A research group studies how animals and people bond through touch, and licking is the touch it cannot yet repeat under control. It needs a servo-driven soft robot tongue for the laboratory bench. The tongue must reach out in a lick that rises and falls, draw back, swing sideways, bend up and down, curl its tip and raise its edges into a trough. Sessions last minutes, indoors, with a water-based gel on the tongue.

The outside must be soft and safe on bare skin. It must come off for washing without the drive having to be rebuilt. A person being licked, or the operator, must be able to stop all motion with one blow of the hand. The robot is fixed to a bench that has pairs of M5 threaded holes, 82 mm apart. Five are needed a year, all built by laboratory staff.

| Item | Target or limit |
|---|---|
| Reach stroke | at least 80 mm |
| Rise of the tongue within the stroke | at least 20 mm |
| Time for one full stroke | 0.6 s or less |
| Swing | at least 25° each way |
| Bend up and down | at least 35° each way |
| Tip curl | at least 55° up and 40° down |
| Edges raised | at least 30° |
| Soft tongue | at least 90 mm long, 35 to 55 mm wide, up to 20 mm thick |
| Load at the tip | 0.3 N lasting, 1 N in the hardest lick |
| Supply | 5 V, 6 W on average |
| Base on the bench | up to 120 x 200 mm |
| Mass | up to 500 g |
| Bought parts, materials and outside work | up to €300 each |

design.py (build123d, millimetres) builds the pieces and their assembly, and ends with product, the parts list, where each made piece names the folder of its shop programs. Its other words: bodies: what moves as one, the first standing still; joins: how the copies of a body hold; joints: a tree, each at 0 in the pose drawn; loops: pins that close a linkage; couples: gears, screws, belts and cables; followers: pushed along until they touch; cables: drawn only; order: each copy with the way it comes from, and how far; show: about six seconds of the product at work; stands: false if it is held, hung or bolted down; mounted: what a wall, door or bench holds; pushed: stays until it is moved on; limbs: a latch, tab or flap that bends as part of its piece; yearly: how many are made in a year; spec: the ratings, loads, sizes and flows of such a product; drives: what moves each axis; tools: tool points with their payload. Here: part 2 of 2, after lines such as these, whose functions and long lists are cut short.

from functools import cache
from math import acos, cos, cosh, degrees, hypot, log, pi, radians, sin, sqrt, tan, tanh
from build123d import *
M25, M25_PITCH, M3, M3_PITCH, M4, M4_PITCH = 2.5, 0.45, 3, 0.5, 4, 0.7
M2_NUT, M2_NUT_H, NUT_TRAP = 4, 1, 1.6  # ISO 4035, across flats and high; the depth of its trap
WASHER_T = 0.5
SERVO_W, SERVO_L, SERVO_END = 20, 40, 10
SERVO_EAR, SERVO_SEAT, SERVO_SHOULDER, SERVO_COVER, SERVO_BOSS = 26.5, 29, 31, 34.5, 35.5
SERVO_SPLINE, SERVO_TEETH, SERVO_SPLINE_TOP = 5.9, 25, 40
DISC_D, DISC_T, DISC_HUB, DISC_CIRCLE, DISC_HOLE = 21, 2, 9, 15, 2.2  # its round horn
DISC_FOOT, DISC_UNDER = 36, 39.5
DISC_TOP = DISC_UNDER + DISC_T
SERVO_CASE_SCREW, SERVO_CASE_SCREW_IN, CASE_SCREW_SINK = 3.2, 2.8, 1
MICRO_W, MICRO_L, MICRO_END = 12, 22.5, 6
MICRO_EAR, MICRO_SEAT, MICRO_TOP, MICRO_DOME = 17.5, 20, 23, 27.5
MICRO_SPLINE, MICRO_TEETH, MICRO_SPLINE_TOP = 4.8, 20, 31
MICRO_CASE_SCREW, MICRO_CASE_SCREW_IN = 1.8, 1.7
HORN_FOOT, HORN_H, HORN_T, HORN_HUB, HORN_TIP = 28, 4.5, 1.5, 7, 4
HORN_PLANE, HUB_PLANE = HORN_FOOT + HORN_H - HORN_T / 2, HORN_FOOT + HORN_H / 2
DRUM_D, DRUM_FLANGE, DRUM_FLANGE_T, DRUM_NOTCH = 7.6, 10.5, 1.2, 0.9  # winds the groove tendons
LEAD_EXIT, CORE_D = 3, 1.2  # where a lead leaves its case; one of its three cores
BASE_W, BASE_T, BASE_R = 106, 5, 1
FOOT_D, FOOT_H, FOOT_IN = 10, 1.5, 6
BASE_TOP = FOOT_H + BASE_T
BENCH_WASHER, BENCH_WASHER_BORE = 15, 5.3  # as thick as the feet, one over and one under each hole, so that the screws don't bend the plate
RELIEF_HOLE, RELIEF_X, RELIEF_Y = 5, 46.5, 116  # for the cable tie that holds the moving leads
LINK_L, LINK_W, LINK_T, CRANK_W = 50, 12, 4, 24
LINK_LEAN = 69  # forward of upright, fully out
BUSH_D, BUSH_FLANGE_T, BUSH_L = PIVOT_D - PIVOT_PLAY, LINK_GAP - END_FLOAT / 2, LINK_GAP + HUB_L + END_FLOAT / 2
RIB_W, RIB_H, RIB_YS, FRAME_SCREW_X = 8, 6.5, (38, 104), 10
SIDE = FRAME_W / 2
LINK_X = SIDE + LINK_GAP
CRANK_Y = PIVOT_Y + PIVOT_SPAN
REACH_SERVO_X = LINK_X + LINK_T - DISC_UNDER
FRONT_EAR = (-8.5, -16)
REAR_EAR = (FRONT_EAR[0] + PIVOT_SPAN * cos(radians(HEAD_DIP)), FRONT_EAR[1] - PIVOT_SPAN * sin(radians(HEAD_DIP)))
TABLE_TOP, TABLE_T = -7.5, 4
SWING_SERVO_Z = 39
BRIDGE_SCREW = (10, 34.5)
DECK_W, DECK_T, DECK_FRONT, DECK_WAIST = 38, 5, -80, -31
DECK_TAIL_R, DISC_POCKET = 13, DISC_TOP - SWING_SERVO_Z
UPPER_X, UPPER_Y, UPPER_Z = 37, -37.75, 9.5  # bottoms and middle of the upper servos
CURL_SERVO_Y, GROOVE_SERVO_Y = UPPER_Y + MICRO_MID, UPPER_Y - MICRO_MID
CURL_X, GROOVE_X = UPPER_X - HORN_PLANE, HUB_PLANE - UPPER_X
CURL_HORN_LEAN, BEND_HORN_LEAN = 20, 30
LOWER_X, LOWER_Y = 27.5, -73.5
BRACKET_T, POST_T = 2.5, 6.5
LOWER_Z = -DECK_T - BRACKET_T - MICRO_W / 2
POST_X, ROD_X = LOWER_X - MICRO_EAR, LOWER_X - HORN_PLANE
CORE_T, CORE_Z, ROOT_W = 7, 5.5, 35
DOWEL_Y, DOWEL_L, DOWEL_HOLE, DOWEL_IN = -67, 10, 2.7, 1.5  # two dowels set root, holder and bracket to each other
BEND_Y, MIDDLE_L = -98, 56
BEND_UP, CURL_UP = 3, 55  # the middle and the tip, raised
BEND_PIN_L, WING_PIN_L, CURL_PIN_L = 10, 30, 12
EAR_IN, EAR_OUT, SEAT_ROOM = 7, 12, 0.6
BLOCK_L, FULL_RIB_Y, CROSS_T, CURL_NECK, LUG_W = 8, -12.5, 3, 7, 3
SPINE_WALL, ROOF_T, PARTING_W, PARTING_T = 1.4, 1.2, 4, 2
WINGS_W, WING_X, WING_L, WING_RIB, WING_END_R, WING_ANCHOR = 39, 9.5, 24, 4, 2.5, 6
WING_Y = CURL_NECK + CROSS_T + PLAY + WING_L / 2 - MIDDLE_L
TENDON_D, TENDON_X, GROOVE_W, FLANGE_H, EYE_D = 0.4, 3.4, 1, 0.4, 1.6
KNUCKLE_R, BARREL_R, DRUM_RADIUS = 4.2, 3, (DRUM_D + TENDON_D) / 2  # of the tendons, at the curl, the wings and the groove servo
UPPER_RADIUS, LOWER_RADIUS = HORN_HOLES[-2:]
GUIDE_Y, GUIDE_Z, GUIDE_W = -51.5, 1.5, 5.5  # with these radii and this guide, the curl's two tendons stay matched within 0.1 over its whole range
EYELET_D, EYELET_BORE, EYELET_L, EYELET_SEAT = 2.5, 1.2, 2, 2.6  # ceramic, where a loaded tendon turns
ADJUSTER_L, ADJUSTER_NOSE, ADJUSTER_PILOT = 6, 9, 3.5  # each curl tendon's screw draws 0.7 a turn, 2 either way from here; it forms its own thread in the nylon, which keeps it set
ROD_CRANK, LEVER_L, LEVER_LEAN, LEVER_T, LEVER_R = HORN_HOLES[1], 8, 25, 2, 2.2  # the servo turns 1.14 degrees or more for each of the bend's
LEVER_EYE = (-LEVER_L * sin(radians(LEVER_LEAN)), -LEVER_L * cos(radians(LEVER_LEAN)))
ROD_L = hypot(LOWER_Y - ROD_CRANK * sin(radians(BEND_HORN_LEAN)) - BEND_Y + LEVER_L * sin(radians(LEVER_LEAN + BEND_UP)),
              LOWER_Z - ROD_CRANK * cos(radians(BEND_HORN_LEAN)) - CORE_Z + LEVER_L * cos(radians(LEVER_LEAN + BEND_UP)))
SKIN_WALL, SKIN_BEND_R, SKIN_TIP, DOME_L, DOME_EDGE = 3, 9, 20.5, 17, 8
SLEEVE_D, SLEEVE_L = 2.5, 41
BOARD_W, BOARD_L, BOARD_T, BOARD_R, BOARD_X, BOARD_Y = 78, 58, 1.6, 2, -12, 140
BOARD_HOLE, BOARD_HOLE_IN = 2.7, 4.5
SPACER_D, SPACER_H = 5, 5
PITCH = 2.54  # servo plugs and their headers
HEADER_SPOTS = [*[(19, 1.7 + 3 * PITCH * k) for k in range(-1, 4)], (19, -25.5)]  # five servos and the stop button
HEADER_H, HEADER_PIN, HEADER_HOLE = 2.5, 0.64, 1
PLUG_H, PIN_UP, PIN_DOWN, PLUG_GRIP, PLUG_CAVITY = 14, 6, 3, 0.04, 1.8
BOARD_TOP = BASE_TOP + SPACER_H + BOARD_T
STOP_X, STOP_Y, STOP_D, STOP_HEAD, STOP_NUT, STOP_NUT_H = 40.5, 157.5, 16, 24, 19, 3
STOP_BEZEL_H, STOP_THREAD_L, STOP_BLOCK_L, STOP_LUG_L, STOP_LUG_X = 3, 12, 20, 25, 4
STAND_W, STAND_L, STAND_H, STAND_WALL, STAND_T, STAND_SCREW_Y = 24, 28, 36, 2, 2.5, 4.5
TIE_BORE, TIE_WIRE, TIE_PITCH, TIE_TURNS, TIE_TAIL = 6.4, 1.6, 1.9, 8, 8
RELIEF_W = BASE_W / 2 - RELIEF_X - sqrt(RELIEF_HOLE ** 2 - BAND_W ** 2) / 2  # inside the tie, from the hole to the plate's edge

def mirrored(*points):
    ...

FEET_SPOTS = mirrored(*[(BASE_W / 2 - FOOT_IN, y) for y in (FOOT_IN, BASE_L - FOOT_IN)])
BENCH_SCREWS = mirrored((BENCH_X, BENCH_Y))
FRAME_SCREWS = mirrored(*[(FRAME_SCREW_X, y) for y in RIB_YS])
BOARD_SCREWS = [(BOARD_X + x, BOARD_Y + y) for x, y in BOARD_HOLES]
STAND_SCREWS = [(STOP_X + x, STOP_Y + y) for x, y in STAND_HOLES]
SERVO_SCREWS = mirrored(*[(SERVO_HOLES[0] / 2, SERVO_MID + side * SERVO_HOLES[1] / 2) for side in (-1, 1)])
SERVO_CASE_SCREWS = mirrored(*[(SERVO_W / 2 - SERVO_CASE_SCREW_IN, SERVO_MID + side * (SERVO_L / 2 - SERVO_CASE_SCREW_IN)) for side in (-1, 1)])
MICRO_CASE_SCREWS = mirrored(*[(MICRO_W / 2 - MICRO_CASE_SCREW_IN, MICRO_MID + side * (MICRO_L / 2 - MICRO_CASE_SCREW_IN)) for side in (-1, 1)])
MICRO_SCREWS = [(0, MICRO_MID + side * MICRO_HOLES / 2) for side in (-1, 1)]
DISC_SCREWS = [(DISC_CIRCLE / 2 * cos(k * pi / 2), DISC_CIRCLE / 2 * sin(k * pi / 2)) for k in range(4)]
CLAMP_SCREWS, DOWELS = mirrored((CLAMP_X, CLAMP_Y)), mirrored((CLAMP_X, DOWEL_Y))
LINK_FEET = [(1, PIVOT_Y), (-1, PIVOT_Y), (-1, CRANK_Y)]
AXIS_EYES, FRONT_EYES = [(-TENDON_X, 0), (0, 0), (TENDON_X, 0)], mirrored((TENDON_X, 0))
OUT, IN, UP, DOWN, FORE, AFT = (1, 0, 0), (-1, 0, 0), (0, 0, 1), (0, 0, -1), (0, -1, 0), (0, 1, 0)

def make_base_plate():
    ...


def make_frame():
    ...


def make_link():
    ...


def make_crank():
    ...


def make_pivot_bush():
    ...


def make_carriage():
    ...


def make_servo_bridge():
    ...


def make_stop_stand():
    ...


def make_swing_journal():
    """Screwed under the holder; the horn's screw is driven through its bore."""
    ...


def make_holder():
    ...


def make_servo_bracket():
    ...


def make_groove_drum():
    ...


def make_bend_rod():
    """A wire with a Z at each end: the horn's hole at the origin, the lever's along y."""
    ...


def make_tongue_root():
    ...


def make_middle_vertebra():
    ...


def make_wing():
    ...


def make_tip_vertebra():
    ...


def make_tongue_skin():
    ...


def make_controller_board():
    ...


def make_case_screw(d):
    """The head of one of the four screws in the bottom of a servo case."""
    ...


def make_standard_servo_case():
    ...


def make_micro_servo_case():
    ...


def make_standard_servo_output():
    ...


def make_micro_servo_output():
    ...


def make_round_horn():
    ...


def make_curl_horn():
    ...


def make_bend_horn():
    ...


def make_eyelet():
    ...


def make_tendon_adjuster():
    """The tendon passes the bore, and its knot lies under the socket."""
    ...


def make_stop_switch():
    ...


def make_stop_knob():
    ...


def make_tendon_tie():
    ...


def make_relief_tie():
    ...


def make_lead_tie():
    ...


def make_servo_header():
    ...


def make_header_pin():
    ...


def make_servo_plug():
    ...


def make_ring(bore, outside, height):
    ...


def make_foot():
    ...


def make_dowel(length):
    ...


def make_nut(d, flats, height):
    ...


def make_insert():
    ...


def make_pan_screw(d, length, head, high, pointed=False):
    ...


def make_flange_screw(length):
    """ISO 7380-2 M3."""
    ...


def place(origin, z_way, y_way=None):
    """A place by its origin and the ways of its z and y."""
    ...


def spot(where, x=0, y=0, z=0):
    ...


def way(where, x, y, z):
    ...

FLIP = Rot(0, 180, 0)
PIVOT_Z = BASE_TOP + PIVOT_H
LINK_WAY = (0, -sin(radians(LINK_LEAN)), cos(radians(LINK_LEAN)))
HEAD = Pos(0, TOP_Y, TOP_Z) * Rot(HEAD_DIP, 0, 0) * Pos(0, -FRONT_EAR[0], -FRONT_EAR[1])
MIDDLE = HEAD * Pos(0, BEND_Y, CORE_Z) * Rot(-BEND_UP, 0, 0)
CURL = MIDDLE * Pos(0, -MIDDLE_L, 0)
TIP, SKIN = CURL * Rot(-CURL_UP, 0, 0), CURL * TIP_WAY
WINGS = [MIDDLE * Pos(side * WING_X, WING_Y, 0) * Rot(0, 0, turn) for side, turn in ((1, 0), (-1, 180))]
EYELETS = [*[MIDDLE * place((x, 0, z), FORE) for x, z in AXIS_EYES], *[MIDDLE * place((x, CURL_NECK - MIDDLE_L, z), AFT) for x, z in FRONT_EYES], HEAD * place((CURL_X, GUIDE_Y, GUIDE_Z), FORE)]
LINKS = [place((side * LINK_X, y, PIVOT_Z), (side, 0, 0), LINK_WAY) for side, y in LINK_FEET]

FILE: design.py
CRANK = place((LINK_X, CRANK_Y, PIVOT_Z), OUT, LINK_WAY)
LOWER_PIVOTS = [place((side * SIDE, y, PIVOT_Z), (side, 0, 0)) for side, y in LINK_FEET]
UPPER_PIVOTS = [HEAD * place((side * SIDE, *ear), (side, 0, 0), UP) for side, ear in ((1, FRONT_EAR), (-1, FRONT_EAR), (-1, REAR_EAR), (1, REAR_EAR))]
PIVOTS = LOWER_PIVOTS + UPPER_PIVOTS

REACH_SERVO = place((REACH_SERVO_X, CRANK_Y, PIVOT_Z), OUT, FORE)
REACH_OUTPUT = place((REACH_SERVO_X, CRANK_Y, PIVOT_Z), OUT, LINK_WAY)
SWING_SERVO = HEAD * place((0, 0, SWING_SERVO_Z), DOWN)
CURL_SERVO = HEAD * place((UPPER_X, CURL_SERVO_Y, UPPER_Z), IN, FORE)
BEND_SERVO = HEAD * place((LOWER_X, LOWER_Y, LOWER_Z), IN)
GROOVE_SERVO = HEAD * place((-UPPER_X, GROOVE_SERVO_Y, UPPER_Z), OUT)
CURL_OUTPUT = HEAD * place((UPPER_X, CURL_SERVO_Y, UPPER_Z), IN, (0, -sin(radians(CURL_HORN_LEAN)), cos(radians(CURL_HORN_LEAN))))
BEND_OUTPUT = HEAD * place((LOWER_X, LOWER_Y, LOWER_Z), IN, (0, -sin(radians(BEND_HORN_LEAN)), -cos(radians(BEND_HORN_LEAN))))
MICRO_SERVOS, MICRO_OUTPUTS = [CURL_SERVO, BEND_SERVO, GROOVE_SERVO], [CURL_OUTPUT, BEND_OUTPUT, GROOVE_SERVO]
ROD_REAR, ROD_FRONT = (BEND_OUTPUT * Pos(0, ROD_CRANK, HORN_PLANE)).position, (MIDDLE * Pos(ROD_X, *LEVER_EYE)).position
ROD = Location(Plane(ROD_REAR, OUT, Vector(OUT).cross(ROD_FRONT - ROD_REAR)))
HEADERS = [Pos(BOARD_X + x, BOARD_Y + y, BOARD_TOP) for x, y in HEADER_SPOTS]
STOP = Pos(STOP_X, STOP_Y, BASE_TOP + STAND_H)
LEAD_TIE = HEAD * Pos(29.5, 3, 13) * Rot(-82, 0, 0)
RELIEF = Pos((BASE_W - RELIEF_W) / 2, RELIEF_Y, BASE_TOP)

if __name__ == "__main__":
    link, bush, wing, disc = make_link(), make_pivot_bush(), make_wing(), make_round_horn()
    servo_case, servo_shaft, servo_case_screw = make_standard_servo_case(), make_standard_servo_output(), make_case_screw(SERVO_CASE_SCREW)
    micro_case, micro_shaft, micro_case_screw = make_micro_servo_case(), make_micro_servo_output(), make_case_screw(MICRO_CASE_SCREW)
    header, header_pin, plug, foot = make_servo_header(), make_header_pin(), make_servo_plug(), make_foot()
    washer, bench_washer, spacer = make_ring(2.7, 6, WASHER_T), make_ring(BENCH_WASHER_BORE, BENCH_WASHER, FOOT_H), make_ring(BOARD_HOLE, SPACER_D, SPACER_H)
    insert, m2_nut, eyelet, adjuster = make_insert(), make_nut(2, M2_NUT, M2_NUT_H), make_eyelet(), make_tendon_adjuster()
    flanged_m3x12, m3x8 = make_flange_screw(12), make_pan_screw(M3, 8, 5.6, 2.4)
    m25x12, m25x8 = [make_pan_screw(M25, length, 5, 2.1) for length in (12, 8)]
    m2x16, m2x6 = [make_pan_screw(2, length, 4, 1.6) for length in (16, 6)]
    tapping_2x6, tapping_2x7, tapping_2x10 = [make_pan_screw(2, length, 3.8, 1.66, True) for length in (6, 7, 10)]
    tapping_29x9, tapping_29x13 = [make_pan_screw(2.9, length, 5.5, 2.4, True) for length in (9.5, 13)]
    bend_pin, wing_pin, dowel = make_dowel(BEND_PIN_L), make_dowel(WING_PIN_L), make_dowel(DOWEL_L)
    assembly = Compound(children=[
        Pos(0, 0, FOOT_H) * make_base_plate(),  # Base plate-1
        *[Pos(x, y, FOOT_H) * foot for x, y in FEET_SPOTS],  # Foot
        *[Pos(x, y, z) * bench_washer for z in (0, BASE_TOP) for x, y in BENCH_SCREWS],  # Bench washer
        Pos(0, 0, BASE_TOP) * make_frame(),  # Frame-1
        *[Pos(x, y, BASE_TOP + RIB_H) * washer for x, y in FRAME_SCREWS],  # Frame washer
        *[Pos(x, y, BASE_TOP + RIB_H + WASHER_T) * m25x12 for x, y in FRAME_SCREWS],  # Frame screw
        *[where * servo_case for where in (REACH_SERVO, SWING_SERVO)],  # Standard servo case
        *[where * Pos(x, y) * servo_case_screw for where in (REACH_SERVO, SWING_SERVO) for x, y in SERVO_CASE_SCREWS],  # Standard servo case screw
        *[where * servo_shaft for where in (REACH_OUTPUT, SWING_SERVO)],  # Standard servo output
        *[where * Pos(0, 0, DISC_FOOT) * disc for where in (REACH_OUTPUT, SWING_SERVO)],  # Round horn
        *[where * Pos(0, 0, DISC_TOP) * m3x8 for where in (REACH_OUTPUT, SWING_SERVO)],  # Round horn screw
        *[REACH_SERVO * Pos(x, y, SIDE - REACH_SERVO_X) * insert for x, y in SERVO_SCREWS],  # Reach servo insert
        *[REACH_SERVO * Pos(x, y, SERVO_EAR) * FLIP * m3x8 for x, y in SERVO_SCREWS],  # Reach servo screw
        CRANK * make_crank(),  # Crank-1
        *[CRANK * Pos(x, y, LINK_T + DISC_T) * tapping_2x6 for x, y in DISC_SCREWS],  # Crank screw
        *[where * link for where in LINKS],  # Link
        *[where * insert for where in PIVOTS],  # Pivot insert
        *[where * bush for where in PIVOTS],  # Pivot bush
        *[where * Pos(0, 0, BUSH_L) * flanged_m3x12 for where in PIVOTS],  # Pivot screw
        HEAD * make_carriage(),  # Carriage-1
        HEAD * make_servo_bridge(),  # Servo bridge-1
        *[HEAD * Pos(x, y, TABLE_TOP - TABLE_T) * FLIP * tapping_29x13 for x, y in mirrored(BRIDGE_SCREW)],  # Bridge screw
        *[SWING_SERVO * Pos(x, y, SERVO_EAR) * FLIP * tapping_29x9 for x, y in SERVO_SCREWS],  # Swing servo screw
        HEAD * make_holder(),  # Holder-1
        HEAD * Pos(0, 0, -DECK_T) * make_swing_journal(),  # Swing journal-1
        *[HEAD * Pos(x, y, DISC_T - DISC_POCKET) * tapping_2x10 for x, y in DISC_SCREWS],  # Holder screw
        HEAD * make_servo_bracket(),  # Servo bracket-1
        *[where * micro_case for where in MICRO_SERVOS],  # Micro servo case
        *[where * Pos(x, y) * micro_case_screw for where in MICRO_SERVOS for x, y in MICRO_CASE_SCREWS],  # Micro servo case screw
        *[where * micro_shaft for where in MICRO_OUTPUTS],  # Micro servo output
        CURL_OUTPUT * Pos(0, 0, HORN_FOOT) * make_curl_horn(),  # Curl horn-1
        BEND_OUTPUT * Pos(0, 0, HORN_FOOT) * make_bend_horn(),  # Bend horn-1
        GROOVE_SERVO * Pos(0, 0, HORN_FOOT) * make_groove_drum(),  # Groove drum-1
        *[where * Pos(0, 0, HORN_FOOT + HORN_H) * m2x6 for where in MICRO_OUTPUTS],  # Horn screw
        *[where * Pos(x, y, MICRO_EAR) * FLIP * tapping_2x7 for where in (CURL_SERVO, GROOVE_SERVO) for x, y in MICRO_SCREWS],  # Micro servo screw
        *[BEND_SERVO * Pos(x, y, MICRO_SEAT) * tapping_2x7 for x, y in MICRO_SCREWS],  # Micro servo screw
        CURL_OUTPUT * Pos(0, LOWER_RADIUS, HORN_PLANE) * make_tendon_tie(),  # Tendon tie-1
        ROD * make_bend_rod(),  # Bend rod-1
        HEAD * make_tongue_root(),  # Tongue root-1
        *[HEAD * Pos(x, y, -DECK_T - DOWEL_IN) * dowel for x, y in DOWELS],  # Root dowel
        *[HEAD * Pos(x, y, CORE_Z + CORE_T / 2) * m2x16 for x, y in CLAMP_SCREWS],  # Clamp screw
        *[HEAD * Pos(x, y, NUT_TRAP - M2_NUT_H - DECK_T - BRACKET_T) * m2_nut for x, y in CLAMP_SCREWS],  # Clamp nut
        MIDDLE * make_middle_vertebra(),  # Middle vertebra-1
        *[where * wing for where in WINGS],  # Wing
        TIP * make_tip_vertebra(),  # Tip vertebra-1
        *[where * eyelet for where in EYELETS],  # Tendon eyelet
        *[TIP * place((x, -ADJUSTER_NOSE - ADJUSTER_L, z), FORE) * adjuster for x, z in FRONT_EYES],  # Tendon adjuster
        *[MIDDLE * place((side * EAR_IN, 0, 0), (side, 0, 0)) * bend_pin for side in (1, -1)],  # Bend pin
        *[MIDDLE * place((side * WING_X, CURL_NECK - MIDDLE_L, 0), AFT) * wing_pin for side in (1, -1)],  # Wing pin
        CURL * place((-CURL_PIN_L / 2, 0, 0), OUT) * make_dowel(CURL_PIN_L),  # Curl pin-1
        SKIN * make_tongue_skin(),  # Tongue skin-1
        Pos(BOARD_X, BOARD_Y, BOARD_TOP - BOARD_T) * make_controller_board(),  # Controller board-1
        *[Pos(x, y, BASE_TOP) * spacer for x, y in BOARD_SCREWS],  # Board spacer
        *[Pos(x, y, BOARD_TOP) * washer for x, y in BOARD_SCREWS],  # Board washer
        *[Pos(x, y, BOARD_TOP + WASHER_T) * m25x12 for x, y in BOARD_SCREWS],  # Board screw
        *[where * header for where in HEADERS],  # Servo header
        *[where * Pos(k * PITCH, 0, 0) * header_pin for where in HEADERS for k in (-1, 0, 1)],  # Header pin
        *[where * Pos(0, 0, HEADER_H) * plug for where in HEADERS],  # Servo plug
        Pos(STOP_X, STOP_Y, BASE_TOP) * make_stop_stand(),  # Stop stand-1
        *[Pos(x, y, BASE_TOP + STAND_T) * washer for x, y in STAND_SCREWS],  # Stand washer
        *[Pos(x, y, BASE_TOP + STAND_T + WASHER_T) * m25x8 for x, y in STAND_SCREWS],  # Stand screw
        STOP * make_stop_switch(),  # Stop switch-1
        STOP * Pos(0, 0, STOP_BEZEL_H) * make_stop_knob(),  # Stop knob-1
        STOP * Pos(0, 0, -STAND_T - STOP_NUT_H) * make_nut(STOP_D, STOP_NUT, STOP_NUT_H),  # Stop nut-1
        LEAD_TIE * make_lead_tie(),  # Lead tie-1
        RELIEF * Pos(0, 0, 2 * CORE_D - BASE_T / 2) * make_relief_tie(),  # Relief tie-1
    ])


# Leads and tendons

def copies(name, *numbers):
    return [f"{name}-{n}" for n in numbers]


def cable(d, finish, *stops):
    """A cable through (body, point) stops; at each it heads from the one before to the one after."""
    points = [Vector(point) for _, point in stops]
    heads = [((points[min(k + 1, len(points) - 1)] - p).normalized() if k < len(points) - 1 else Vector()) + ((p - points[k - 1]).normalized() if k else Vector()) for k, p in enumerate(points)]
    return {"d": d, "finish": finish, "through": [[body, [round(v, 2) for v in p], [round(v, 3) for v in head.normalized()]] for (body, _), p, head in zip(stops, points, heads)]}


def on(body, where, *points):
    return [(body, spot(where, *point)) for point in points]


def into_plug(header, k):
    """Down through the plug to one of the header's three pins."""
    return on("frame", HEADERS[header], *[(-k * PITCH, 0, z) for z in (HEADER_H + PLUG_H + 2, HEADER_H + PLUG_H, HEADER_H + PIN_UP)])


def lead(colours, header, *stops):
    """A flat lead of three cores through (body, place, point, way across); they fan out into the plug."""
    return [cable(CORE_D, f"{colour} plastic", *[(body, spot(at, *(Vector(point) + Vector(side).normalized() * CORE_D * k))) for body, at, point, side in stops], *into_plug(header, k))
            for k, colour in zip((1, 0, -1), colours)]


def leaving(body, where, end, side):
    return [(body, where, (0, -end - k, LEAD_EXIT), (side, 0, 0)) for k in (0, 2)]


def run(body, *stops):
    return [(body, HEAD, point, side) for point, side in stops]


def to_header(header):
    """Through the twist tie, in a slack arc outside the crank's swing, through the cable tie, and low across to the header."""
    layer = (4 - header) * CORE_D
    z, top = layer + CORE_D / 2 + 0.05, HEADER_H + PLUG_H
    return [*[("carriage", LEAD_TIE, (0, 1.5 * CORE_D - layer, along), OUT) for along in (-1, TIE_PITCH * TIE_TURNS + 1)],
            *run("carriage", ((33, 31, 10 + layer), OUT), ((42, 50, layer - 4), OUT)),
            *[("frame", RELIEF, point, OUT) for point in ((0, -52, 11 + layer), (0, -30, z + 1), (0, -12, z), (0, -3, z), (0, 5, z))],
            *[("frame", RELIEF, point, side) for point, side in (((-2, 15, z + 2), (2, 1, 0)), ((-11, 21.5, z + 7), AFT), ((-24, 22, z + 10), AFT))],
            *[("frame", HEADERS[header], point, side) for point, side in (((12, -2, top - 1), (1, 2, 0)), ((6, 0, top + 7), UP))]]


MICRO_CORES, BLACK_CORES = ("#f0a818", "#d8401c", "#6a3820"), ("#d8d8d8", "#5a2020", "black")
LEADS = [
    *lead(BLACK_CORES, 0, *leaving("frame", REACH_SERVO, SERVO_END + 1, 1), ("frame", Location(), (-7, 108, 25), (-1, 0, 1)), ("frame", Location(), (-2, 121, 34), IN), ("frame", HEADERS[0], (-1, -5, HEADER_H + PLUG_H + 7), IN)),
    *lead(BLACK_CORES, 1, *leaving("carriage", SWING_SERVO, SERVO_END + 1, 1),
          *run("carriage", ((2, -18, 32), IN), ((9, -20, 25), (-1, -1, 0)), ((19, -14, 18), FORE), ((27, -5, 15), (2, -1, 0))), *to_header(1)),
    *lead(MICRO_CORES, 2, *leaving("head", GROOVE_SERVO, MICRO_END + 0.4, 1),
          *run("head", ((-33.5, -54, 14), (1, 0, 1)), ((-31.5, -47, 17.5), OUT), ((-31, -28, 16.5), OUT)),
          *run("carriage", ((-28, -4, 12), OUT), ((-19, 26, 6), (1, 0, 1)), ((-11, 42, 3), UP), ((10, 42, 3), UP), ((17, 28, 4), UP), ((18, 4, 8), UP), ((23, -6, 11.5), (1, -1, 2)), ((28.5, -3, 13), OUT)), *to_header(2)),
    *lead(MICRO_CORES, 3, *leaving("head", BEND_SERVO, MICRO_END + 0.4, -1),
          *run("head", ((25.5, -86, -18.5), (1, 0, 0.5)), ((32, -80, -25), OUT), ((41, -63, -25), OUT), ((45, -44, -18), OUT), ((45, -32, -5), OUT), ((43, -32, 8), OUT), ((40, -29, 18), OUT), ((35, -15, 17), OUT)), *to_header(3)),
    *lead(MICRO_CORES, 4, *leaving("head", CURL_SERVO, MICRO_END + 0.4, 1),
          *run("head", ((35, -19, 4), (1, 0, 1)), ((38, -13, 0.5), OUT)), *run("carriage", ((40, -8, 6), OUT), ((39, -12, 13), OUT), ((33, -11, 14), (1, 1, 0)), ((30, -4, 11), OUT)), *to_header(4)),
    *[cable(CORE_D, "black plastic", *on("frame", STOP, (k * STOP_LUG_X, 0, -STOP_LUG_L), (k * STOP_LUG_X - 2, -k, -STOP_LUG_L - 2)),  # stop button
            *on("frame", HEADERS[-1], *[(x + k * CORE_D * 0.7, y, z) for x, y, z in ((20, 40, 2.5), (13, 31, 2.5), (6, 18, 4), (4, 11, 14), (1, 5, HEADER_H + PLUG_H + 5))]),
            *into_plug(-1, -k)) for k in (1, -1)],
]


def round_pulley(x, side):
    """Where a curl tendon lies on its pulley, between the front eyelet and the adjuster."""
    first, last = degrees(acos(KNUCKLE_R / CURL_NECK)), 180 - degrees(acos(KNUCKLE_R / ADJUSTER_NOSE)) - side * CURL_UP
    steps = 1 + int((last - first) / 30)
    angles = [radians(first + (last - first) * k / steps) for k in range(steps + 1)]
    return on("middle", CURL, *[(x, KNUCKLE_R * cos(a), side * KNUCKLE_R * sin(a)) for a in angles])


def taut(*stops):
    """A tendon that runs straight from guide to guide."""
    straight = [stops[0]]
    for (body, start), (next_body, end) in zip(stops, stops[1:]):
        leg = Vector(end) - Vector(start)
        if leg.length > 8:
            straight += [(body, Vector(start) + 2 * leg.normalized()), (next_body, Vector(end) - 2 * leg.normalized())]
        straight.append((next_body, end))
    return cable(TENDON_D, "grey plastic", *straight)


# Tendons: braided Vectran, which doesn't creep; the knots are left out
#   Curl: one for each way, knotted at the horn and inside its adjuster, which draws it taut before the skin goes on.
#   Groove: one doubled line, hooked on the drum, with an end knotted under each wing; the skin keeps it taut, and the servo's trim takes up its slack.
HORN_EYE, AXIS_EYE = Vector(spot(CURL_OUTPUT, 0, UPPER_RADIUS, HORN_PLANE)), Vector(spot(MIDDLE, -TENDON_X))
SLEEVE = [("curl horn", HORN_EYE), ("head", HORN_EYE + (AXIS_EYE - HORN_EYE).normalized() * SLEEVE_L)]
TENDONS = [
    cable(SLEEVE_D, "white plastic", *SLEEVE),
    *[taut(*start, *on("middle", MIDDLE, *[(x, y, 0) for y in (0, -EYELET_L, CURL_NECK + EYELET_L - MIDDLE_L, CURL_NECK - MIDDLE_L)]),  # curl
           *round_pulley(x, side), *on("tip", TIP, (x, -ADJUSTER_NOSE, 0), (x, -ADJUSTER_NOSE - ADJUSTER_L / 2, 0)))
      for side, x, start in ((1, -TENDON_X, SLEEVE),
                             (-1, TENDON_X, [*on("curl horn", CURL_OUTPUT, (0, -LOWER_RADIUS, HORN_PLANE)), *on("head", HEAD, (CURL_X, GUIDE_Y, GUIDE_Z), (CURL_X, GUIDE_Y - EYELET_L, GUIDE_Z))]))],
    *[taut(*on("groove drum", GROOVE_SERVO, (0, DRUM_RADIUS, HORN_FOOT + HORN_H), (0, DRUM_RADIUS, HORN_FOOT + HORN_H - DRUM_FLANGE_T)),  # groove: each half has a further turn on the drum
           *on("groove drum", HEAD, *[(GROOVE_X + side * TENDON_D, GROOVE_SERVO_Y + DRUM_RADIUS * sin(a), UPPER_Z - DRUM_RADIUS * cos(a)) for a in (pi / 3, pi / 6, 0)]),
           *on("middle", MIDDLE, *[(side * TENDON_D / 2, y, 0) for y in (0, -EYELET_L, WING_Y + TENDON_D + PARTING_T, WING_Y + TENDON_D)], (side * PARTING_W / 2, WING_Y, 0.6), (side * (WING_X - CORE_T / 2), WING_Y, 1.9)),
           *on(body, where, (-BARREL_R / 2, 0, 0.87 * BARREL_R), (0, 0, BARREL_R), (WING_ANCHOR - 1, 0, BARREL_R), (WING_ANCHOR, 0, BARREL_R - 1), (WING_ANCHOR, 0, -BARREL_R)))
      for side, body, where in zip((1, -1), ("near wing", "far wing"), WINGS)],
    cable(TENDON_D, "grey plastic", ("curl horn", HORN_EYE), *on("curl horn", HEAD, (CURL_X, -39, 24), (CURL_X, -46, 30), (CURL_X, -57, 37), (CURL_X, -68, 43))),  # loose end
]


def printed(folder, finish, material="PLA"):
    return {"folder": folder, "material": material, "finish": finish}


def bought(name, finish, material, grams, **more):
    return {"bought": name, "finish": finish, "material": material, "grams": grams, **more}


def thread(male, d, pitch, top, length):
    return [{"male": male, "d": d, "pitch": pitch, "from": [0, 0, top], "to": [0, 0, top - length]}]


def hinge(name, fixed, moves, where, axis=(0, 0, 1), **more):
    return {"name": name, "type": "hinge", "on": fixed, "moves": moves, "at": spot(where), "axis": way(where, *axis), **more}


def put(names, come=None, travel=30, **more):
    return {"put": [names] if isinstance(names, str) else names, **({"from": list(come), "travel": travel} if come else {}), **more}


def servo_case_parts(size, n):
    return [f"{size} servo case-{n}", *copies(f"{size} servo case screw", *range(4 * n - 3, 4 * n + 1))]


def whole_servo(size, n):
    return [*servo_case_parts(size, n), f"{size} servo output-{n}"]


def micro_steps(n, horn):
    outward = way(MICRO_SERVOS[n - 1], *UP)
    return [put(whole_servo("Micro", n)), put(horn, outward, 10), put(f"Horn screw-{n}", outward, 10)]


def pivot_steps(part, *numbers):
    return [put(f"Pivot {part}-{n}", way(PIVOTS[n - 1], *UP), 20) for n in numbers]


CREAM, RED = "#eee8cc plastic", "#ee3a1e plastic"
STANDARD_SERVO = "standard hobby servo 40 x 20 x 36 with ball bearings and potentiometer, 5 V, 0.5 N m"
MICRO_SERVO = "micro hobby servo SG90 with potentiometer, 5 V, 0.18 N m"
PIN_HEADER = "pin header 1 x 3, 2.54 mm"
STOP_BUTTON = "latching mushroom stop button, 16 mm, one break contact, 30 V 1 A"
SERVO_STALL, SERVO_SPEED, MICRO_STALL, MICRO_SPEED = 0.5, 300, 0.18, 500
CURL_SPEED, BEND_SPEED = 900, 420  # as the controller limits them
CURL_LEVER, CURL_LEVER_MOST = 9, 11.4  # of the leaning horn: the mean, and with the tip raised; it falls to 6 as the tip goes down, so the drive grows stronger as the skin resists
CURL_RATIO, BEND_RATIO, GROOVE_RATIO = KNUCKLE_R / CURL_LEVER, LEVER_L / ROD_CRANK, BARREL_R / DRUM_RADIUS
CURL_GAIN, BEND_GAIN, GROOVE_GAIN = 0.75 * KNUCKLE_R / CURL_LEVER_MOST, 0.95 * BEND_RATIO, 0.6 * GROOVE_RATIO  # least joint torque for each unit of servo torque, after friction
HEAD_UP, HEAD_DOWN, HEAD_REAR = [way(HEAD, *v) for v in (UP, DOWN, AFT)]
MIDDLE_FRONT, MIDDLE_REAR, TIP_FRONT = way(MIDDLE, *FORE), way(MIDDLE, *AFT), way(TIP, *FORE)
TIP_POINT = spot(TIP, 0, SKIN_WALL - SKIN_TIP, 0)
CURL_RANGE, GROOVE_RANGE = [CURL_UP - 65, CURL_UP + 45], [0, 35]
FEET, REACH_INSERTS = copies("Foot", 1, 2, 3, 4), copies("Reach servo insert", 1, 2, 3, 4)
HEADER_PINS = [copies("Header pin", 3 * n + 1, 3 * n + 2, 3 * n + 3) for n in range(len(HEADERS))]

product = {
    "name": "Soft robot tongue",
    "yearly": 5,
    "pieces": {
        "Base plate": {"folder": "base_plate", "material": "acrylic", "finish": "black plastic"},
        "Frame": printed("frame", CREAM),
        "Link": printed("link", CREAM),
        "Crank": printed("crank", CREAM),
        "Pivot bush": {"folder": "pivot_bush", "material": "brass C360", "finish": "brass"},
        "Carriage": printed("carriage", CREAM),
        "Servo bridge": printed("servo_bridge", CREAM),
        "Servo bracket": printed("servo_bracket", CREAM),
        "Holder": printed("holder", RED),
        "Swing journal": {"folder": "swing_journal", "material": "acetal (POM)", "finish": "white plastic"},
        "Groove drum": printed("groove_drum", "white plastic", "resin"),
        "Bend rod": {"folder": "bend_rod", "material": "stainless steel 304", "finish": "blackened steel"},
        "Tongue root": printed("tongue_root", RED),
        "Middle vertebra": printed("middle_vertebra", "white plastic", "PA12"),
        "Wing": printed("wing", "white plastic", "PA12"),
        "Tip vertebra": printed("tip_vertebra", "white plastic", "PA12"),
        "Tongue skin": {"folder": "tongue_skin", "material": "silicone", "finish": "#ffbcd4 rubber"},  # a skin-safe two-part grade near Shore 00-30, cast cold
        "Controller board": {"folder": "controller_board", "material": "FR4", "finish": "green plastic"},
        "Stop stand": printed("stop_stand", CREAM),
        "Standard servo case": bought(STANDARD_SERVO, "black plastic", "ABS", 38.8),
        "Standard servo case screw": bought(STANDARD_SERVO, "zinc steel", "cold-heading steel C10C", 0.05),
        "Standard servo output": bought(STANDARD_SERVO, "white plastic", "acetal (POM)", 2, threads=thread(False, M3, M3_PITCH, SERVO_SPLINE_TOP, 2.5 * M3)),
        "Micro servo case": bought(MICRO_SERVO, "#1420a0 plastic", "PC", 8.52),
        "Micro servo case screw": bought(MICRO_SERVO, "zinc steel", "cold-heading steel C10C", 0.02),
        "Micro servo output": bought(MICRO_SERVO, "white plastic", "acetal (POM)", 0.4, threads=thread(False, 2, 0.4, MICRO_SPLINE_TOP, 5)),
        "Round horn": bought("round servo horn 21 mm, 25 teeth, four holes for M2", "white plastic", "PA6", 0.9),
        "Curl horn": bought("micro servo horn, two arms of 15 mm, 20 teeth", "white plastic", "PA6", 0.3),
        "Bend horn": bought("micro servo horn, one arm of 14 mm, 20 teeth", "white plastic", "PA6", 0.2),
        "Tendon eyelet": bought("ceramic thread guide eyelet 1.2 x 2.5 x 2", "white ceramic", "ceramic", 0.03),
        "Tendon adjuster": bought("vented set screw M4 x 6, stainless", "stainless steel", "stainless steel 304", 0.45, threads=thread(True, M4, -M4_PITCH, 0, ADJUSTER_L)),
        "Pivot screw": bought("flanged button head screw ISO 7380-2 M3 x 12, with locking patch", "zinc steel", "bolt steel 23MnB4", 0.9, threads=thread(True, M3, M3_PITCH, 0, 12)),
        "Stop switch": bought(STOP_BUTTON, "black plastic", "PA6", 7, threads=thread(True, STOP_D, 1, 0, STOP_THREAD_L)),
        "Stop knob": bought(STOP_BUTTON, "red plastic", "PC", 3),
        "Stop nut": bought("panel nut M16 x 1", "black plastic", "PA6", 0.4, threads=thread(False, STOP_D, 1, STOP_NUT_H, STOP_NUT_H)),
        "Tendon tie": bought("nylon cable tie 2.5 mm", "white plastic", "PA6", 0.1),
        "Relief tie": bought("nylon cable tie 2.5 mm", "white plastic", "PA6", 0.1),
        "Lead tie": bought("twist tie, plastic covered wire", "white plastic", "PVC", 0.6),
        "Servo header": bought(PIN_HEADER, "black plastic", "PBT-GF30", 0.07),
        "Header pin": bought(PIN_HEADER, "brass", "brass C260", 0.04),
        "Servo plug": bought("servo plug, 3 poles, 2.54 mm", "black plastic", "PA6", 0.4),
        "Board spacer": bought("nylon spacer 2.7 x 5 x 5", "white plastic", "PA6", 0.1),
        "Bench washer": bought("nylon washer 5.3 x 15 x 1.5", "black plastic", "PA6", 0.3),
        "Foot": {"bought": "FOOT 10x1.5"},
        "Frame washer": {"bought": "ISO7089 M2.5"},
        "Frame screw": {"bought": "ISO7045 M2.5x12"},
        "Reach servo insert": {"bought": "INSERT M3x3"},
        "Reach servo screw": {"bought": "ISO7045 M3x8"},  # set with locking varnish
        "Round horn screw": {"bought": "ISO7045 M3x8"},
        "Crank screw": {"bought": "TAPPING 2x6"},
        "Holder screw": {"bought": "TAPPING 2x10"},
        "Pivot insert": {"bought": "INSERT M3x3"},
        "Bridge screw": {"bought": "TAPPING 2.9x13"},
        "Swing servo screw": {"bought": "TAPPING 2.9x9.5"},
        "Horn screw": {"bought": "ISO7045 M2x6"},
        "Micro servo screw": {"bought": "TAPPING 2x7"},
        "Clamp screw": {"bought": "ISO7045 M2x16"},  # set with locking varnish
        "Clamp nut": {"bought": "ISO4035 M2"},
        "Root dowel": {"bought": "ISO2338 2.5x10", "material": "stainless steel 304"},
        "Bend pin": {"bought": "ISO2338 2.5x10", "material": "stainless steel 304"},
        "Wing pin": {"bought": "ISO2338 2.5x30", "material": "stainless steel 304"},
        "Curl pin": {"bought": "ISO2338 2.5x12", "material": "stainless steel 304"},
        "Board washer": {"bought": "ISO7089 M2.5"},
        "Board screw": {"bought": "ISO7045 M2.5x12"},
        "Stand washer": {"bought": "ISO7089 M2.5"},
        "Stand screw": {"bought": "ISO7045 M2.5x8"},
    },
    "bodies": {
        "frame": ["Base plate-1", "Frame-1"],
        "crank": ["Crank-1", "Standard servo output-1", "Round horn-1", "Round horn screw-1", *copies("Crank screw", 1, 2, 3, 4)],
        "near link": ["Link-1"],
        "far link": ["Link-2"],
        "idler link": ["Link-3"],
        # The twist tie rides on the leads, and only moves about as the carriage does
        "carriage": ["Carriage-1", "Servo bridge-1", *servo_case_parts("Standard", 2), "Lead tie-1", *copies("Bridge screw", 1, 2), *copies("Swing servo screw", 1, 2, 3, 4),
                     *[copy for part in ("insert", "bush", "screw") for copy in copies(f"Pivot {part}", 4, 5, 6, 7)]],
        "head": ["Holder-1", "Swing journal-1", "Servo bracket-1", "Tongue root-1", "Standard servo output-2", "Round horn-2", "Round horn screw-2", *copies("Holder screw", 1, 2, 3, 4), "Tendon eyelet-6",
                 *[copy for n in (1, 2, 3) for copy in servo_case_parts("Micro", n)], *copies("Micro servo screw", *range(1, 7)), *copies("Clamp screw", 1, 2), *copies("Clamp nut", 1, 2), *copies("Root dowel", 1, 2)],
        "curl horn": ["Curl horn-1", "Micro servo output-1", "Horn screw-1", "Tendon tie-1"],
        "bend horn": ["Bend horn-1", "Micro servo output-2", "Horn screw-2"],
        "bend rod": ["Bend rod-1"],
        "groove drum": ["Groove drum-1", "Micro servo output-3", "Horn screw-3"],
        "middle": ["Middle vertebra-1", "Tongue skin-1", *copies("Bend pin", 1, 2), *copies("Wing pin", 1, 2), *copies("Tendon eyelet", 1, 2, 3, 4, 5)],
        "tip": ["Tip vertebra-1", "Curl pin-1", *copies("Tendon adjuster", 1, 2)],
        "near wing": ["Wing-1"],
        "far wing": ["Wing-2"],
    },

    "joins": [
        *[[pad, "Base plate-1", "glue"] for pad in (*FEET, *copies("Bench washer", 1, 2, 3, 4))],
        *[[insert, "Frame-1", "press"] for insert in (*REACH_INSERTS, *copies("Pivot insert", 1, 2, 3))],  # set hot
        *[[insert, "Carriage-1", "press"] for insert in copies("Pivot insert", 4, 5, 6, 7)],
        *[[pin, "Middle vertebra-1", "press"] for pin in (*copies("Bend pin", 1, 2), *copies("Wing pin", 1, 2))],
        ["Curl pin-1", "Tip vertebra-1", "press"],
        *[[eyelet, "Middle vertebra-1", "glue"] for eyelet in copies("Tendon eyelet", 1, 2, 3, 4, 5)],
        ["Tendon eyelet-6", "Holder-1", "glue"],
        ["Tongue skin-1", "Tongue root-1", "press"],  # its bead is stretched into the root's groove
        ["Tongue skin-1", "Middle vertebra-1", "snap"],  # its two buttons
        ["Tendon tie-1", "Curl horn-1", "tie"],
        ["Relief tie-1", "Base plate-1", "tie"],
        *[[pin, "Controller board-1", "solder"] for pins in HEADER_PINS for pin in pins],
        *[[f"Servo plug-{n}", pin, "press"] for n, pins in enumerate(HEADER_PINS, 1) for pin in pins],  # sprung contacts that pull off by hand
    ],
    "joints": [
        hinge("reach", "frame", "crank", CRANK, DOWN, range=[0, 2 * LINK_LEAN]),
        hinge("carriage pivot", "crank", "carriage", UPPER_PIVOTS[3]),
        *[hinge(f"{body} pivot", "frame", body, where) for body, where in zip(("near link", "far link", "idler link"), LOWER_PIVOTS)],
        hinge("swing", "carriage", "head", HEAD, range=[-30, 30]),
        hinge("bend", "head", "middle", MIDDLE, OUT, range=[-45, 45], flexes="Tongue skin-1"),
        hinge("curl", "middle", "tip", CURL, OUT, range=CURL_RANGE),
        *[hinge(name, "middle", body, where, FORE, range=GROOVE_RANGE) for name, body, where in zip(("groove", "far groove"), ("near wing", "far wing"), WINGS)],
        hinge("curl servo", "head", "curl horn", CURL_SERVO * Pos(0, 0, MICRO_DOME), DOWN),
        hinge("bend servo", "head", "bend horn", BEND_SERVO * Pos(0, 0, MICRO_DOME), DOWN),
        hinge("rod pivot", "bend horn", "bend rod", ROD, OUT),
        hinge("groove servo", "head", "groove drum", GROOVE_SERVO * Pos(0, 0, MICRO_DOME)),
    ],
    "limbs": [  # the skin stretches smoothly over the skeleton, and has no hinges
        {"name": "skin tip", "of": "Tongue skin-1", "box": [[-30, -40, -20], [30, 0, 40]], "at": spot(CURL), "axis": list(OUT), "range": CURL_RANGE},
        {"name": "skin near edge", "of": "Tongue skin-1", "box": [[WING_X, 7, -10], [30, 30, 30]], "at": spot(WINGS[0]), "axis": MIDDLE_FRONT, "range": GROOVE_RANGE},
        {"name": "skin far edge", "of": "Tongue skin-1", "box": [[-30, 7, -10], [-WING_X, 30, 30]], "at": spot(WINGS[1]), "axis": MIDDLE_REAR, "range": GROOVE_RANGE},
    ],
    "loops": [*[{"between": [body, "carriage"], "at": spot(where), "axis": list(OUT)} for body, where in zip(("near link", "far link", "idler link"), UPPER_PIVOTS)],
              {"between": ["bend rod", "middle"], "at": spot(ROD, 0, ROD_L), "axis": list(OUT)}],
    "couples": [  # the curl has a tendon for each way; the groove tendons only lift, and the skin lays the wings flat again
        {"follows": "curl servo", "drive": "curl", "ratio": CURL_RATIO, "cable": True},
        {"follows": "groove servo", "drive": "groove", "ratio": GROOVE_RATIO, "cable": True},
        {"follows": "far groove", "drive": "groove servo", "ratio": 1 / GROOVE_RATIO, "cable": True},
    ],
    "followers": [{"joint": limb, "between": [limb, bone], "pushed": True} for limb, bone in (("skin tip", "Tip vertebra-1"), ("skin near edge", "Wing-1"), ("skin far edge", "Wing-2"))],
    "drives": [
        *[{"joint": joint, "by": [f"Standard servo case-{n}", f"Standard servo output-{n}"], "rated": SERVO_STALL / 2, "peak": SERVO_STALL, "speed": SERVO_SPEED} for n, joint in ((1, "reach"), (2, "swing"))],
        *[{"joint": joint, "by": [f"Micro servo case-{n}", f"Micro servo output-{n}"], "rated": round(MICRO_STALL / 2 * gain, 3), "peak": round(MICRO_STALL * gain, 3), "speed": speed}
          for n, joint, gain, speed in ((1, "curl", CURL_GAIN, CURL_SPEED), (2, "bend", BEND_GAIN, BEND_SPEED), (3, "groove", GROOVE_GAIN, MICRO_SPEED))],
    ],
    "tools": [{"on": "Tip vertebra-1", "at": TIP_POINT, "payload_kg": 0.03}],  # it carries nothing: this is the lasting touch of a lick, 0.3 N
    # Supply: a 5 V 5 A adapter at jack J1, through fuse F1 and surge diode D1.
    #   Logic rail, 4.7 V 50 mA, through D2: the Arduino Nano A1, which stays on; C3 feeds it while the servo rail charges.
    #   Servo rail, 5 V 4.5 A at stall, through Q1; C1 buffers it. Q1 conducts only while the stop button (lead to J7) is shut and the Nano enables Q2 (pin A5).
    #   The Nano reads a stop at pin A6 and drops the enable; after the start button SW1 (pin D11) it goes on slowly from where it stopped.
    # Each servo has its own bridge and potentiometer; its lead brings ground, rail and pulse. Each has a resettable fuse, and a shunt by which the Nano sees a stall and drops the enable:
    #   reach J2 (pulse D2, shunt A4, 1.2 A), swing J3 (D3, A3, 1.2 A), groove J4 (D6, A2, 0.7 A), bend J5 (D9, A1, 0.7 A), curl J6 (D12, A0, 0.7 A).
    "cables": LEADS + TENDONS,
    "order": [
        {"group": "tip", "steps": [put("Tip vertebra-1"), put(copies("Tendon adjuster", 1, 2), TIP_FRONT, 15)]},
        {"group": "skeleton", "steps": [
            put("Middle vertebra-1"), put(copies("Tendon eyelet", 1, 2, 3), MIDDLE_REAR, 10), put(copies("Tendon eyelet", 4, 5), MIDDLE_FRONT, 15),
            put("Wing-1", OUT), put("Wing-2", IN), put(copies("Wing pin", 1, 2), MIDDLE_FRONT, 45),
            put("@tip", TIP_FRONT), put("Curl pin-1", OUT),
            put("Tongue root-1", HEAD_REAR), put("Bend pin-1", OUT), put("Bend pin-2", IN)]},
        {"group": "curl servo", "steps": [*micro_steps(1, "Curl horn-1"), put("Tendon tie-1", in_place="tied")]},
        {"group": "bend servo", "steps": micro_steps(2, "Bend horn-1")},
        {"group": "groove servo", "steps": micro_steps(3, "Groove drum-1")},
        {"group": "bracket", "steps": [put("Servo bracket-1"), put(copies("Clamp nut", 1, 2), HEAD_DOWN), put("@bend servo", HEAD_DOWN), put(copies("Micro servo screw", 5, 6), IN)]},
        {"group": "head", "steps": [
            put("Holder-1"), put("Tendon eyelet-6", HEAD_REAR, 6), put("Swing journal-1", HEAD_DOWN), put("Round horn-2", HEAD_UP), put(copies("Holder screw", 1, 2, 3, 4), HEAD_UP),
            put("@curl servo", HEAD_UP, 40), put(copies("Micro servo screw", 1, 2), OUT), put("@groove servo", HEAD_UP), put(copies("Micro servo screw", 3, 4), IN),
            put("@bracket", HEAD_DOWN), put(copies("Root dowel", 1, 2), HEAD_UP), put("@skeleton", HEAD_UP, 40), put(copies("Clamp screw", 1, 2), HEAD_UP),
            put("Tongue skin-1", along="Tip vertebra-1"),  # after the tendons are threaded and drawn taut; it pulls off again for washing, past all of them
            put("Bend rod-1", in_place="threaded")]},  # through the lever's eye and the horn's hole, with the horn lifted off its spline
        {"group": "table", "steps": [put("Carriage-1"), *pivot_steps("insert", 4, 5, 6, 7)]},
        {"group": "carriage", "steps": [
            put("Servo bridge-1"), put(whole_servo("Standard", 2), HEAD_UP, 50), put(copies("Swing servo screw", 1, 2, 3, 4), HEAD_UP, 40),
            put("@head", HEAD_DOWN, 50), put("Round horn screw-2", HEAD_DOWN), put("@table", HEAD_DOWN), put(copies("Bridge screw", 1, 2), HEAD_DOWN)]},  # the servo's screws are tightened last, so that the journal centres it
        {"group": "crank", "steps": [put("Crank-1"), put("Round horn-1", OUT), put(copies("Crank screw", 1, 2, 3, 4), OUT), put("Pivot bush-7", IN)]},
        *[{"group": f"link {n}", "steps": [put(f"Link-{n}"), put(copies("Pivot bush", n, n + 3), way(LINKS[n - 1], *DOWN))]} for n in (1, 2, 3)],
        {"group": "frame", "steps": [put("Frame-1"), *pivot_steps("insert", 1, 2, 3), put(REACH_INSERTS, OUT, 10)]},
        {"group": "board", "steps": [put("Controller board-1"), *[put([f"Servo header-{n}", *pins], UP) for n, pins in enumerate(HEADER_PINS, 1)]]},
        put("Base plate-1"), put(FEET, DOWN), put(copies("Bench washer", 1, 2), DOWN), put(copies("Bench washer", 3, 4), UP),
        put("@frame", UP), put(copies("Frame washer", 1, 2, 3, 4), UP), put(copies("Frame screw", 1, 2, 3, 4), UP),
        put(whole_servo("Standard", 1), UP, 40), put(copies("Reach servo screw", 1, 2, 3, 4), IN, 55),
        *[step for n in (1, 2, 3) for step in (put(f"@link {n}", way(LINKS[n - 1], *UP)), *pivot_steps("screw", n))],
        put("@crank", OUT), put("Round horn screw-1", OUT),
        put("@carriage", UP, 80), *pivot_steps("screw", 4, 5, 6, 7),
        put(copies("Board spacer", 1, 2, 3, 4), UP), put("@board", UP), put(copies("Board washer", 1, 2, 3, 4), UP), put(copies("Board screw", 1, 2, 3, 4), UP),
        put("Stop stand-1", UP, 40), put(copies("Stand washer", 1, 2), OUT), put(copies("Stand screw", 1, 2), UP, 45),
        put(["Stop switch-1", "Stop knob-1"], UP), put("Stop nut-1", path=[[0, 0, STAND_T - STOP_LUG_L - 1], [STAND_W, 0, 0]]),
        put(copies("Servo plug", *range(1, len(HEADERS) + 1)), UP), put("Lead tie-1", in_place="wound"), put("Relief tie-1", in_place="tied"),
    ],
    "show": [
        {"move": {"reach": 2 * LINK_LEAN, "bend": 15, "curl": 30}, "seconds": 1.4},
        {"move": {"reach": LINK_LEAN, "bend": 30, "curl": 10}, "seconds": 0.7},
        {"move": {"reach": 0, "bend": -20, "curl": 0}, "seconds": 0.9},
        {"move": {"swing": 25, "bend": 10}, "seconds": 0.7},
        {"move": {"swing": -25}, "seconds": 0.9},
        {"move": {"swing": 0, "bend": 0, "groove": 30}, "seconds": 0.8},
        {"move": {"groove": 0}, "seconds": 0.6},
    ],
    "stands": False,
    "mounted": ["Base plate-1"],  # by two M5 screws through the bench washers, as long as the bench asks; standing free, the plate would tip under a hard lick
    "spec": {"grams": 390, "volts": 5, "watts": 6, "loads": [{"on": "Tip vertebra-1", "newtons": 1, "way": list(DOWN), "at": TIP_POINT}]},
}
